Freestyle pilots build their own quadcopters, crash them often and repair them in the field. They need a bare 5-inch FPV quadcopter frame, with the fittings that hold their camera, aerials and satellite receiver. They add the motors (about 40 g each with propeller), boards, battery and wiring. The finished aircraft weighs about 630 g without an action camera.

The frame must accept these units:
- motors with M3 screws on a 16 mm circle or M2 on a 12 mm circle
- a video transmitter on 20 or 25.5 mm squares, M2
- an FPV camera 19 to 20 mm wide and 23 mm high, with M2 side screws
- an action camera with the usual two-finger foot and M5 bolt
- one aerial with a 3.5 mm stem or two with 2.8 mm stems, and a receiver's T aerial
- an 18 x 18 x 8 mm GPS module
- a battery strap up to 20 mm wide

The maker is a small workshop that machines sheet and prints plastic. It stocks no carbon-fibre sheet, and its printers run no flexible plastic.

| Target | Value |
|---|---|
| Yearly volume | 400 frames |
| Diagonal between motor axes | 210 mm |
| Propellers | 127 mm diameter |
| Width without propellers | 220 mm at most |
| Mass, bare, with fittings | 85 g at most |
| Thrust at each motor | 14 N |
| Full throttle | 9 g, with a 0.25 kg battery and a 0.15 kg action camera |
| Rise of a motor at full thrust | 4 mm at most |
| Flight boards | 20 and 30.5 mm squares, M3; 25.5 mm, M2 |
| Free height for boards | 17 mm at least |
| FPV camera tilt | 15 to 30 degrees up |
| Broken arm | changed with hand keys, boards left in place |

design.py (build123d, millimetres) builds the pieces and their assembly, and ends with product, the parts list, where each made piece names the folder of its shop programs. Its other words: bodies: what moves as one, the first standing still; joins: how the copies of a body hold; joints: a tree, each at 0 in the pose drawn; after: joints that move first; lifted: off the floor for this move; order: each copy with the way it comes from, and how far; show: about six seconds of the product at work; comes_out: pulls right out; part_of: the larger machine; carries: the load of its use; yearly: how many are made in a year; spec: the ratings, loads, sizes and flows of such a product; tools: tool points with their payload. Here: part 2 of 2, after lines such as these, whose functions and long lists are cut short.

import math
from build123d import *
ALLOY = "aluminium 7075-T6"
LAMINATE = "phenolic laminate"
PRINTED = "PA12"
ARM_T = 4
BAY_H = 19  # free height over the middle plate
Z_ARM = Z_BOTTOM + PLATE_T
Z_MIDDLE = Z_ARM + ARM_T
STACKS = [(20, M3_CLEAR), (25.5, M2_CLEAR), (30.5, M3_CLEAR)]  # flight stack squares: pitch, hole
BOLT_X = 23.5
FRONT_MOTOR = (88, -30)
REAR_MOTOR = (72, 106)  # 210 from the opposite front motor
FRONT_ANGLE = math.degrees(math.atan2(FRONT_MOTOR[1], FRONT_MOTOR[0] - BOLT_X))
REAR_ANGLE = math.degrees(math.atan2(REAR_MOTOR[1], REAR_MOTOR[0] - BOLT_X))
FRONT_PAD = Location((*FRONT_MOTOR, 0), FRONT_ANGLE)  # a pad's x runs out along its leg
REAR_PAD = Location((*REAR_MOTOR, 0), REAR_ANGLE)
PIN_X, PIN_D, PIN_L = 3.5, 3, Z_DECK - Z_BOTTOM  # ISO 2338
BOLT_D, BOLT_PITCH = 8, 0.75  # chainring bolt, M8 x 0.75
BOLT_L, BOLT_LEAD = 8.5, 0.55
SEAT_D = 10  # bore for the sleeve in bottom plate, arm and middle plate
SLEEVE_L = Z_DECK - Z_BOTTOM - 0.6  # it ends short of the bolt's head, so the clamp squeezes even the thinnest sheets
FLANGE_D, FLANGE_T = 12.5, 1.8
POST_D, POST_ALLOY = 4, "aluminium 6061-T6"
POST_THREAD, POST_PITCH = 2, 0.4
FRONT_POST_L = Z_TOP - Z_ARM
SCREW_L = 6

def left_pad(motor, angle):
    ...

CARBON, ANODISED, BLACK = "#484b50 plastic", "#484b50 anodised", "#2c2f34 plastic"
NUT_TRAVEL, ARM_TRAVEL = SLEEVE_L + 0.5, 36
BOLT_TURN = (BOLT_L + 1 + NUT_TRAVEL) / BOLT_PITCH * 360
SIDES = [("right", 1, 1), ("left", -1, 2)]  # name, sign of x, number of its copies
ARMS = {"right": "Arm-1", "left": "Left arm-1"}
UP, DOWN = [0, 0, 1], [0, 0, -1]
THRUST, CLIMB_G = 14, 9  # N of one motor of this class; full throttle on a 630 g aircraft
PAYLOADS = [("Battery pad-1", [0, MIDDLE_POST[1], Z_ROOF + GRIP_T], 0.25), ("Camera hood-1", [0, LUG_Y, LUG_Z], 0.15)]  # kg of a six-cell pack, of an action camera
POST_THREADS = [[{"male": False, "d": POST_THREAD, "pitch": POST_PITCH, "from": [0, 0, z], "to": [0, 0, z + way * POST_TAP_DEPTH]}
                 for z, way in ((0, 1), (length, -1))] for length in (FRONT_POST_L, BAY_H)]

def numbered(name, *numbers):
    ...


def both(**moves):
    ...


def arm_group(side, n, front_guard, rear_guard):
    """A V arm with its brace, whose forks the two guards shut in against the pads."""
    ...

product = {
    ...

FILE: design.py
    "pieces": {
        "Bottom plate": {"folder": "bottom_plate", "material": LAMINATE, "finish": CARBON},
        "Middle plate": {"folder": "middle_plate", "material": ALLOY, "finish": ANODISED},
        "Top plate": {"folder": "top_plate", "material": LAMINATE, "finish": CARBON},
        "Arm": {"folder": "arm", "material": ALLOY, "finish": ANODISED},
        "Left arm": {"folder": "left_arm", "material": ALLOY, "finish": ANODISED},
        "Brace": {"folder": "brace", "material": LAMINATE, "finish": CARBON},
        "Battery pad": {"folder": "battery_pad", "material": "rubber", "finish": "black rubber"},
        "Camera hood": {"folder": "camera_hood", "material": PRINTED, "finish": BLACK},
        "Chin": {"folder": "chin", "material": PRINTED, "finish": BLACK},
        "Antenna seat": {"folder": "antenna_seat", "material": PRINTED, "finish": BLACK},
        "GPS seat": {"folder": "gps_seat", "material": PRINTED, "finish": BLACK},
        "Guard A": {"folder": "guard_a", "material": PRINTED, "finish": BLACK},
        "Guard B": {"folder": "guard_b", "material": PRINTED, "finish": BLACK},
        "Arm bolt": {"bought": f"chainring bolt M{BOLT_D} x {BOLT_PITCH}, {BOLT_L} long, socket T30", "material": ALLOY, "finish": "red anodised", "grams": 1.1,
                     "threads": [{"male": True, "d": BOLT_D, "pitch": BOLT_PITCH, "from": [0, 0, 0], "to": [0, 0, -BOLT_L]}]},
        "Sleeve nut": {"bought": f"chainring nut M{BOLT_D} x {BOLT_PITCH}, sleeve {SLEEVE_L:g} long for a {SEAT_D} hole", "material": ALLOY, "finish": "red anodised", "grams": 0.9,
                       "threads": [{"male": False, "d": BOLT_D, "pitch": BOLT_PITCH, "from": [0, 0, SLEEVE_L], "to": [0, 0, -FLANGE_T]}]},
        "Front standoff": {"bought": f"round standoff M{POST_THREAD} x {FRONT_POST_L}, female-female, outside {POST_D}", "material": POST_ALLOY, "finish": "black anodised",
                           "grams": 0.75, "threads": POST_THREADS[0]},
        "Standoff": {"bought": f"round standoff M{POST_THREAD} x {BAY_H}, female-female, outside {POST_D}", "material": POST_ALLOY, "finish": "black anodised",
                     "grams": 0.55, "threads": POST_THREADS[1]},
        "Pin": {"bought": f"ISO2338 {PIN_D}x{PIN_L}", "finish": "blackened steel"},
        "Screw": {"bought": f"ISO4762 M{POST_THREAD}x{SCREW_L}", "finish": "blackened steel"},
        "Nose screw": {"bought": f"thread-forming socket cap screw M{POST_THREAD} x {SCREW_L}", "material": "steel", "finish": "blackened steel", "grams": 0.3,
                       "threads": [{"male": True, "d": POST_THREAD, "pitch": -POST_PITCH, "from": [0, 0, 0], "to": [0, 0, -SCREW_L]}]},
    },
    "bodies": {
        "frame": ["Bottom plate-1", "Middle plate-1", "Top plate-1"],
        **{f"{side} arm": [ARMS[side], *[f"{piece}-{n}" for piece in ("Brace", "Guard A", "Guard B")]] for side, _, n in SIDES},
        **{f"{side} nut": [f"Sleeve nut-{n}"] for side, _, n in SIDES},
        **{f"{side} bolt": [f"Arm bolt-{n}"] for side, _, n in SIDES},
    },
    "joins": [["Battery pad-1", "Top plate-1", "glue"],  # its own adhesive back
              *[[f"Pin-{n}", "Bottom plate-1", "press"] for _, _, n in SIDES],
              *[[f"{guard}-{n}", ARMS[side], "snap"] for guard in ("Guard A", "Guard B") for side, _, n in SIDES]],
    "joints": [joint for side, sign, n in SIDES for joint in (
        {"name": f"{side} nut", "type": "slide", "on": "frame", "moves": f"{side} nut", "at": [sign * BOLT_X, 0, Z_ARM], "axis": DOWN,
         "range": [0, NUT_TRAVEL], "after": {f"{side} bolt": BOLT_TURN}, "comes_out": True, "lifted": True},
        {"name": f"{side} bolt", "type": "screw", "on": f"{side} nut", "moves": f"{side} bolt", "at": [sign * BOLT_X, 0, Z_ARM], "axis": UP,
         "pitch": BOLT_PITCH, "range": [0, BOLT_TURN], "comes_out": True},
        {"name": f"{side} arm", "type": "slide", "on": "frame", "moves": f"{side} arm", "at": [sign * BOLT_X, 0, Z_ARM + ARM_T / 2], "axis": [sign, 0, 0],
         "range": [0, ARM_TRAVEL], "after": {f"{side} bolt": BOLT_TURN, f"{side} nut": NUT_TRAVEL}, "comes_out": True, "lifted": True})],
    "order": [
        arm_group("right", 1, ("Guard A-1", FRONT_PAD, 1), ("Guard B-1", REAR_PAD, -1)),
        arm_group("left", 2, ("Guard B-2", left_pad(FRONT_MOTOR, FRONT_ANGLE), -1), ("Guard A-2", left_pad(REAR_MOTOR, REAR_ANGLE), 1)),
        {"group": "deck", "steps": [
            {"put": ["Middle plate-1"]},
            {"put": numbered("Standoff", 1, 2, 3, 4), "from": UP, "travel": 10},
            {"put": numbered("Screw", 3, 4, 5, 6), "from": DOWN, "travel": 10}]},
        {"put": ["Bottom plate-1"]},
        {"put": numbered("Pin", 1, 2), "from": DOWN, "travel": 10},
        {"put": numbered("Front standoff", 1, 2), "from": UP, "travel": 10},
        {"put": numbered("Screw", 1, 2), "from": DOWN, "travel": 10},
        {"put": numbered("Sleeve nut", 1, 2), "from": DOWN, "travel": 10},
        {"put": ["@right arm"], "from": UP, "travel": 30},
        {"put": ["@left arm"], "from": UP, "travel": 30},
        {"put": ["@deck"], "from": UP, "travel": 30},
        {"put": numbered("Arm bolt", 1, 2), "from": UP, "travel": 15},
        {"put": ["Chin-1"], "from": UP, "travel": 15},
        {"put": ["Camera hood-1"], "from": UP, "travel": 30},
        {"put": ["Nose screw-1"], "from": DOWN, "travel": 10},
        {"put": ["GPS seat-1"], "from": UP, "travel": 30},
        {"put": ["Antenna seat-1"], "from": UP, "travel": 15},
        {"put": ["Top plate-1"], "from": UP, "travel": 20},
        {"put": numbered("Screw", *range(7, 13)), "from": UP, "travel": 10},
        {"put": ["Battery pad-1"], "from": UP, "travel": 10},
    ],
    "show": [{"move": both(bolt=BOLT_TURN), "seconds": 1.2}, {"move": both(nut=NUT_TRAVEL), "seconds": 0.5}, {"move": both(arm=ARM_TRAVEL), "seconds": 1.3},
             {"move": both(arm=0), "seconds": 1.3}, {"move": both(nut=0), "seconds": 0.5}, {"move": both(bolt=0), "seconds": 1.2}],
    "tools": [{"on": copy, "at": at, "payload_kg": kg} for copy, at, kg in PAYLOADS],
    "carries": [{"on": [copy], "newtons": kg * 9.81 * CLIMB_G} for copy, _, kg in PAYLOADS],
    "spec": {"grams": 85, "size": [220, None, None],
             "mates": [["Middle plate-1", f"holes {pitch}"] for pitch, _ in STACKS],
             "loads": [{"on": ARMS[side], "newtons": THRUST, "way": UP, "at": [sign * x, y, Z_MIDDLE]} for side, sign, _ in SIDES for x, y in (FRONT_MOTOR, REAR_MOTOR)]},
}
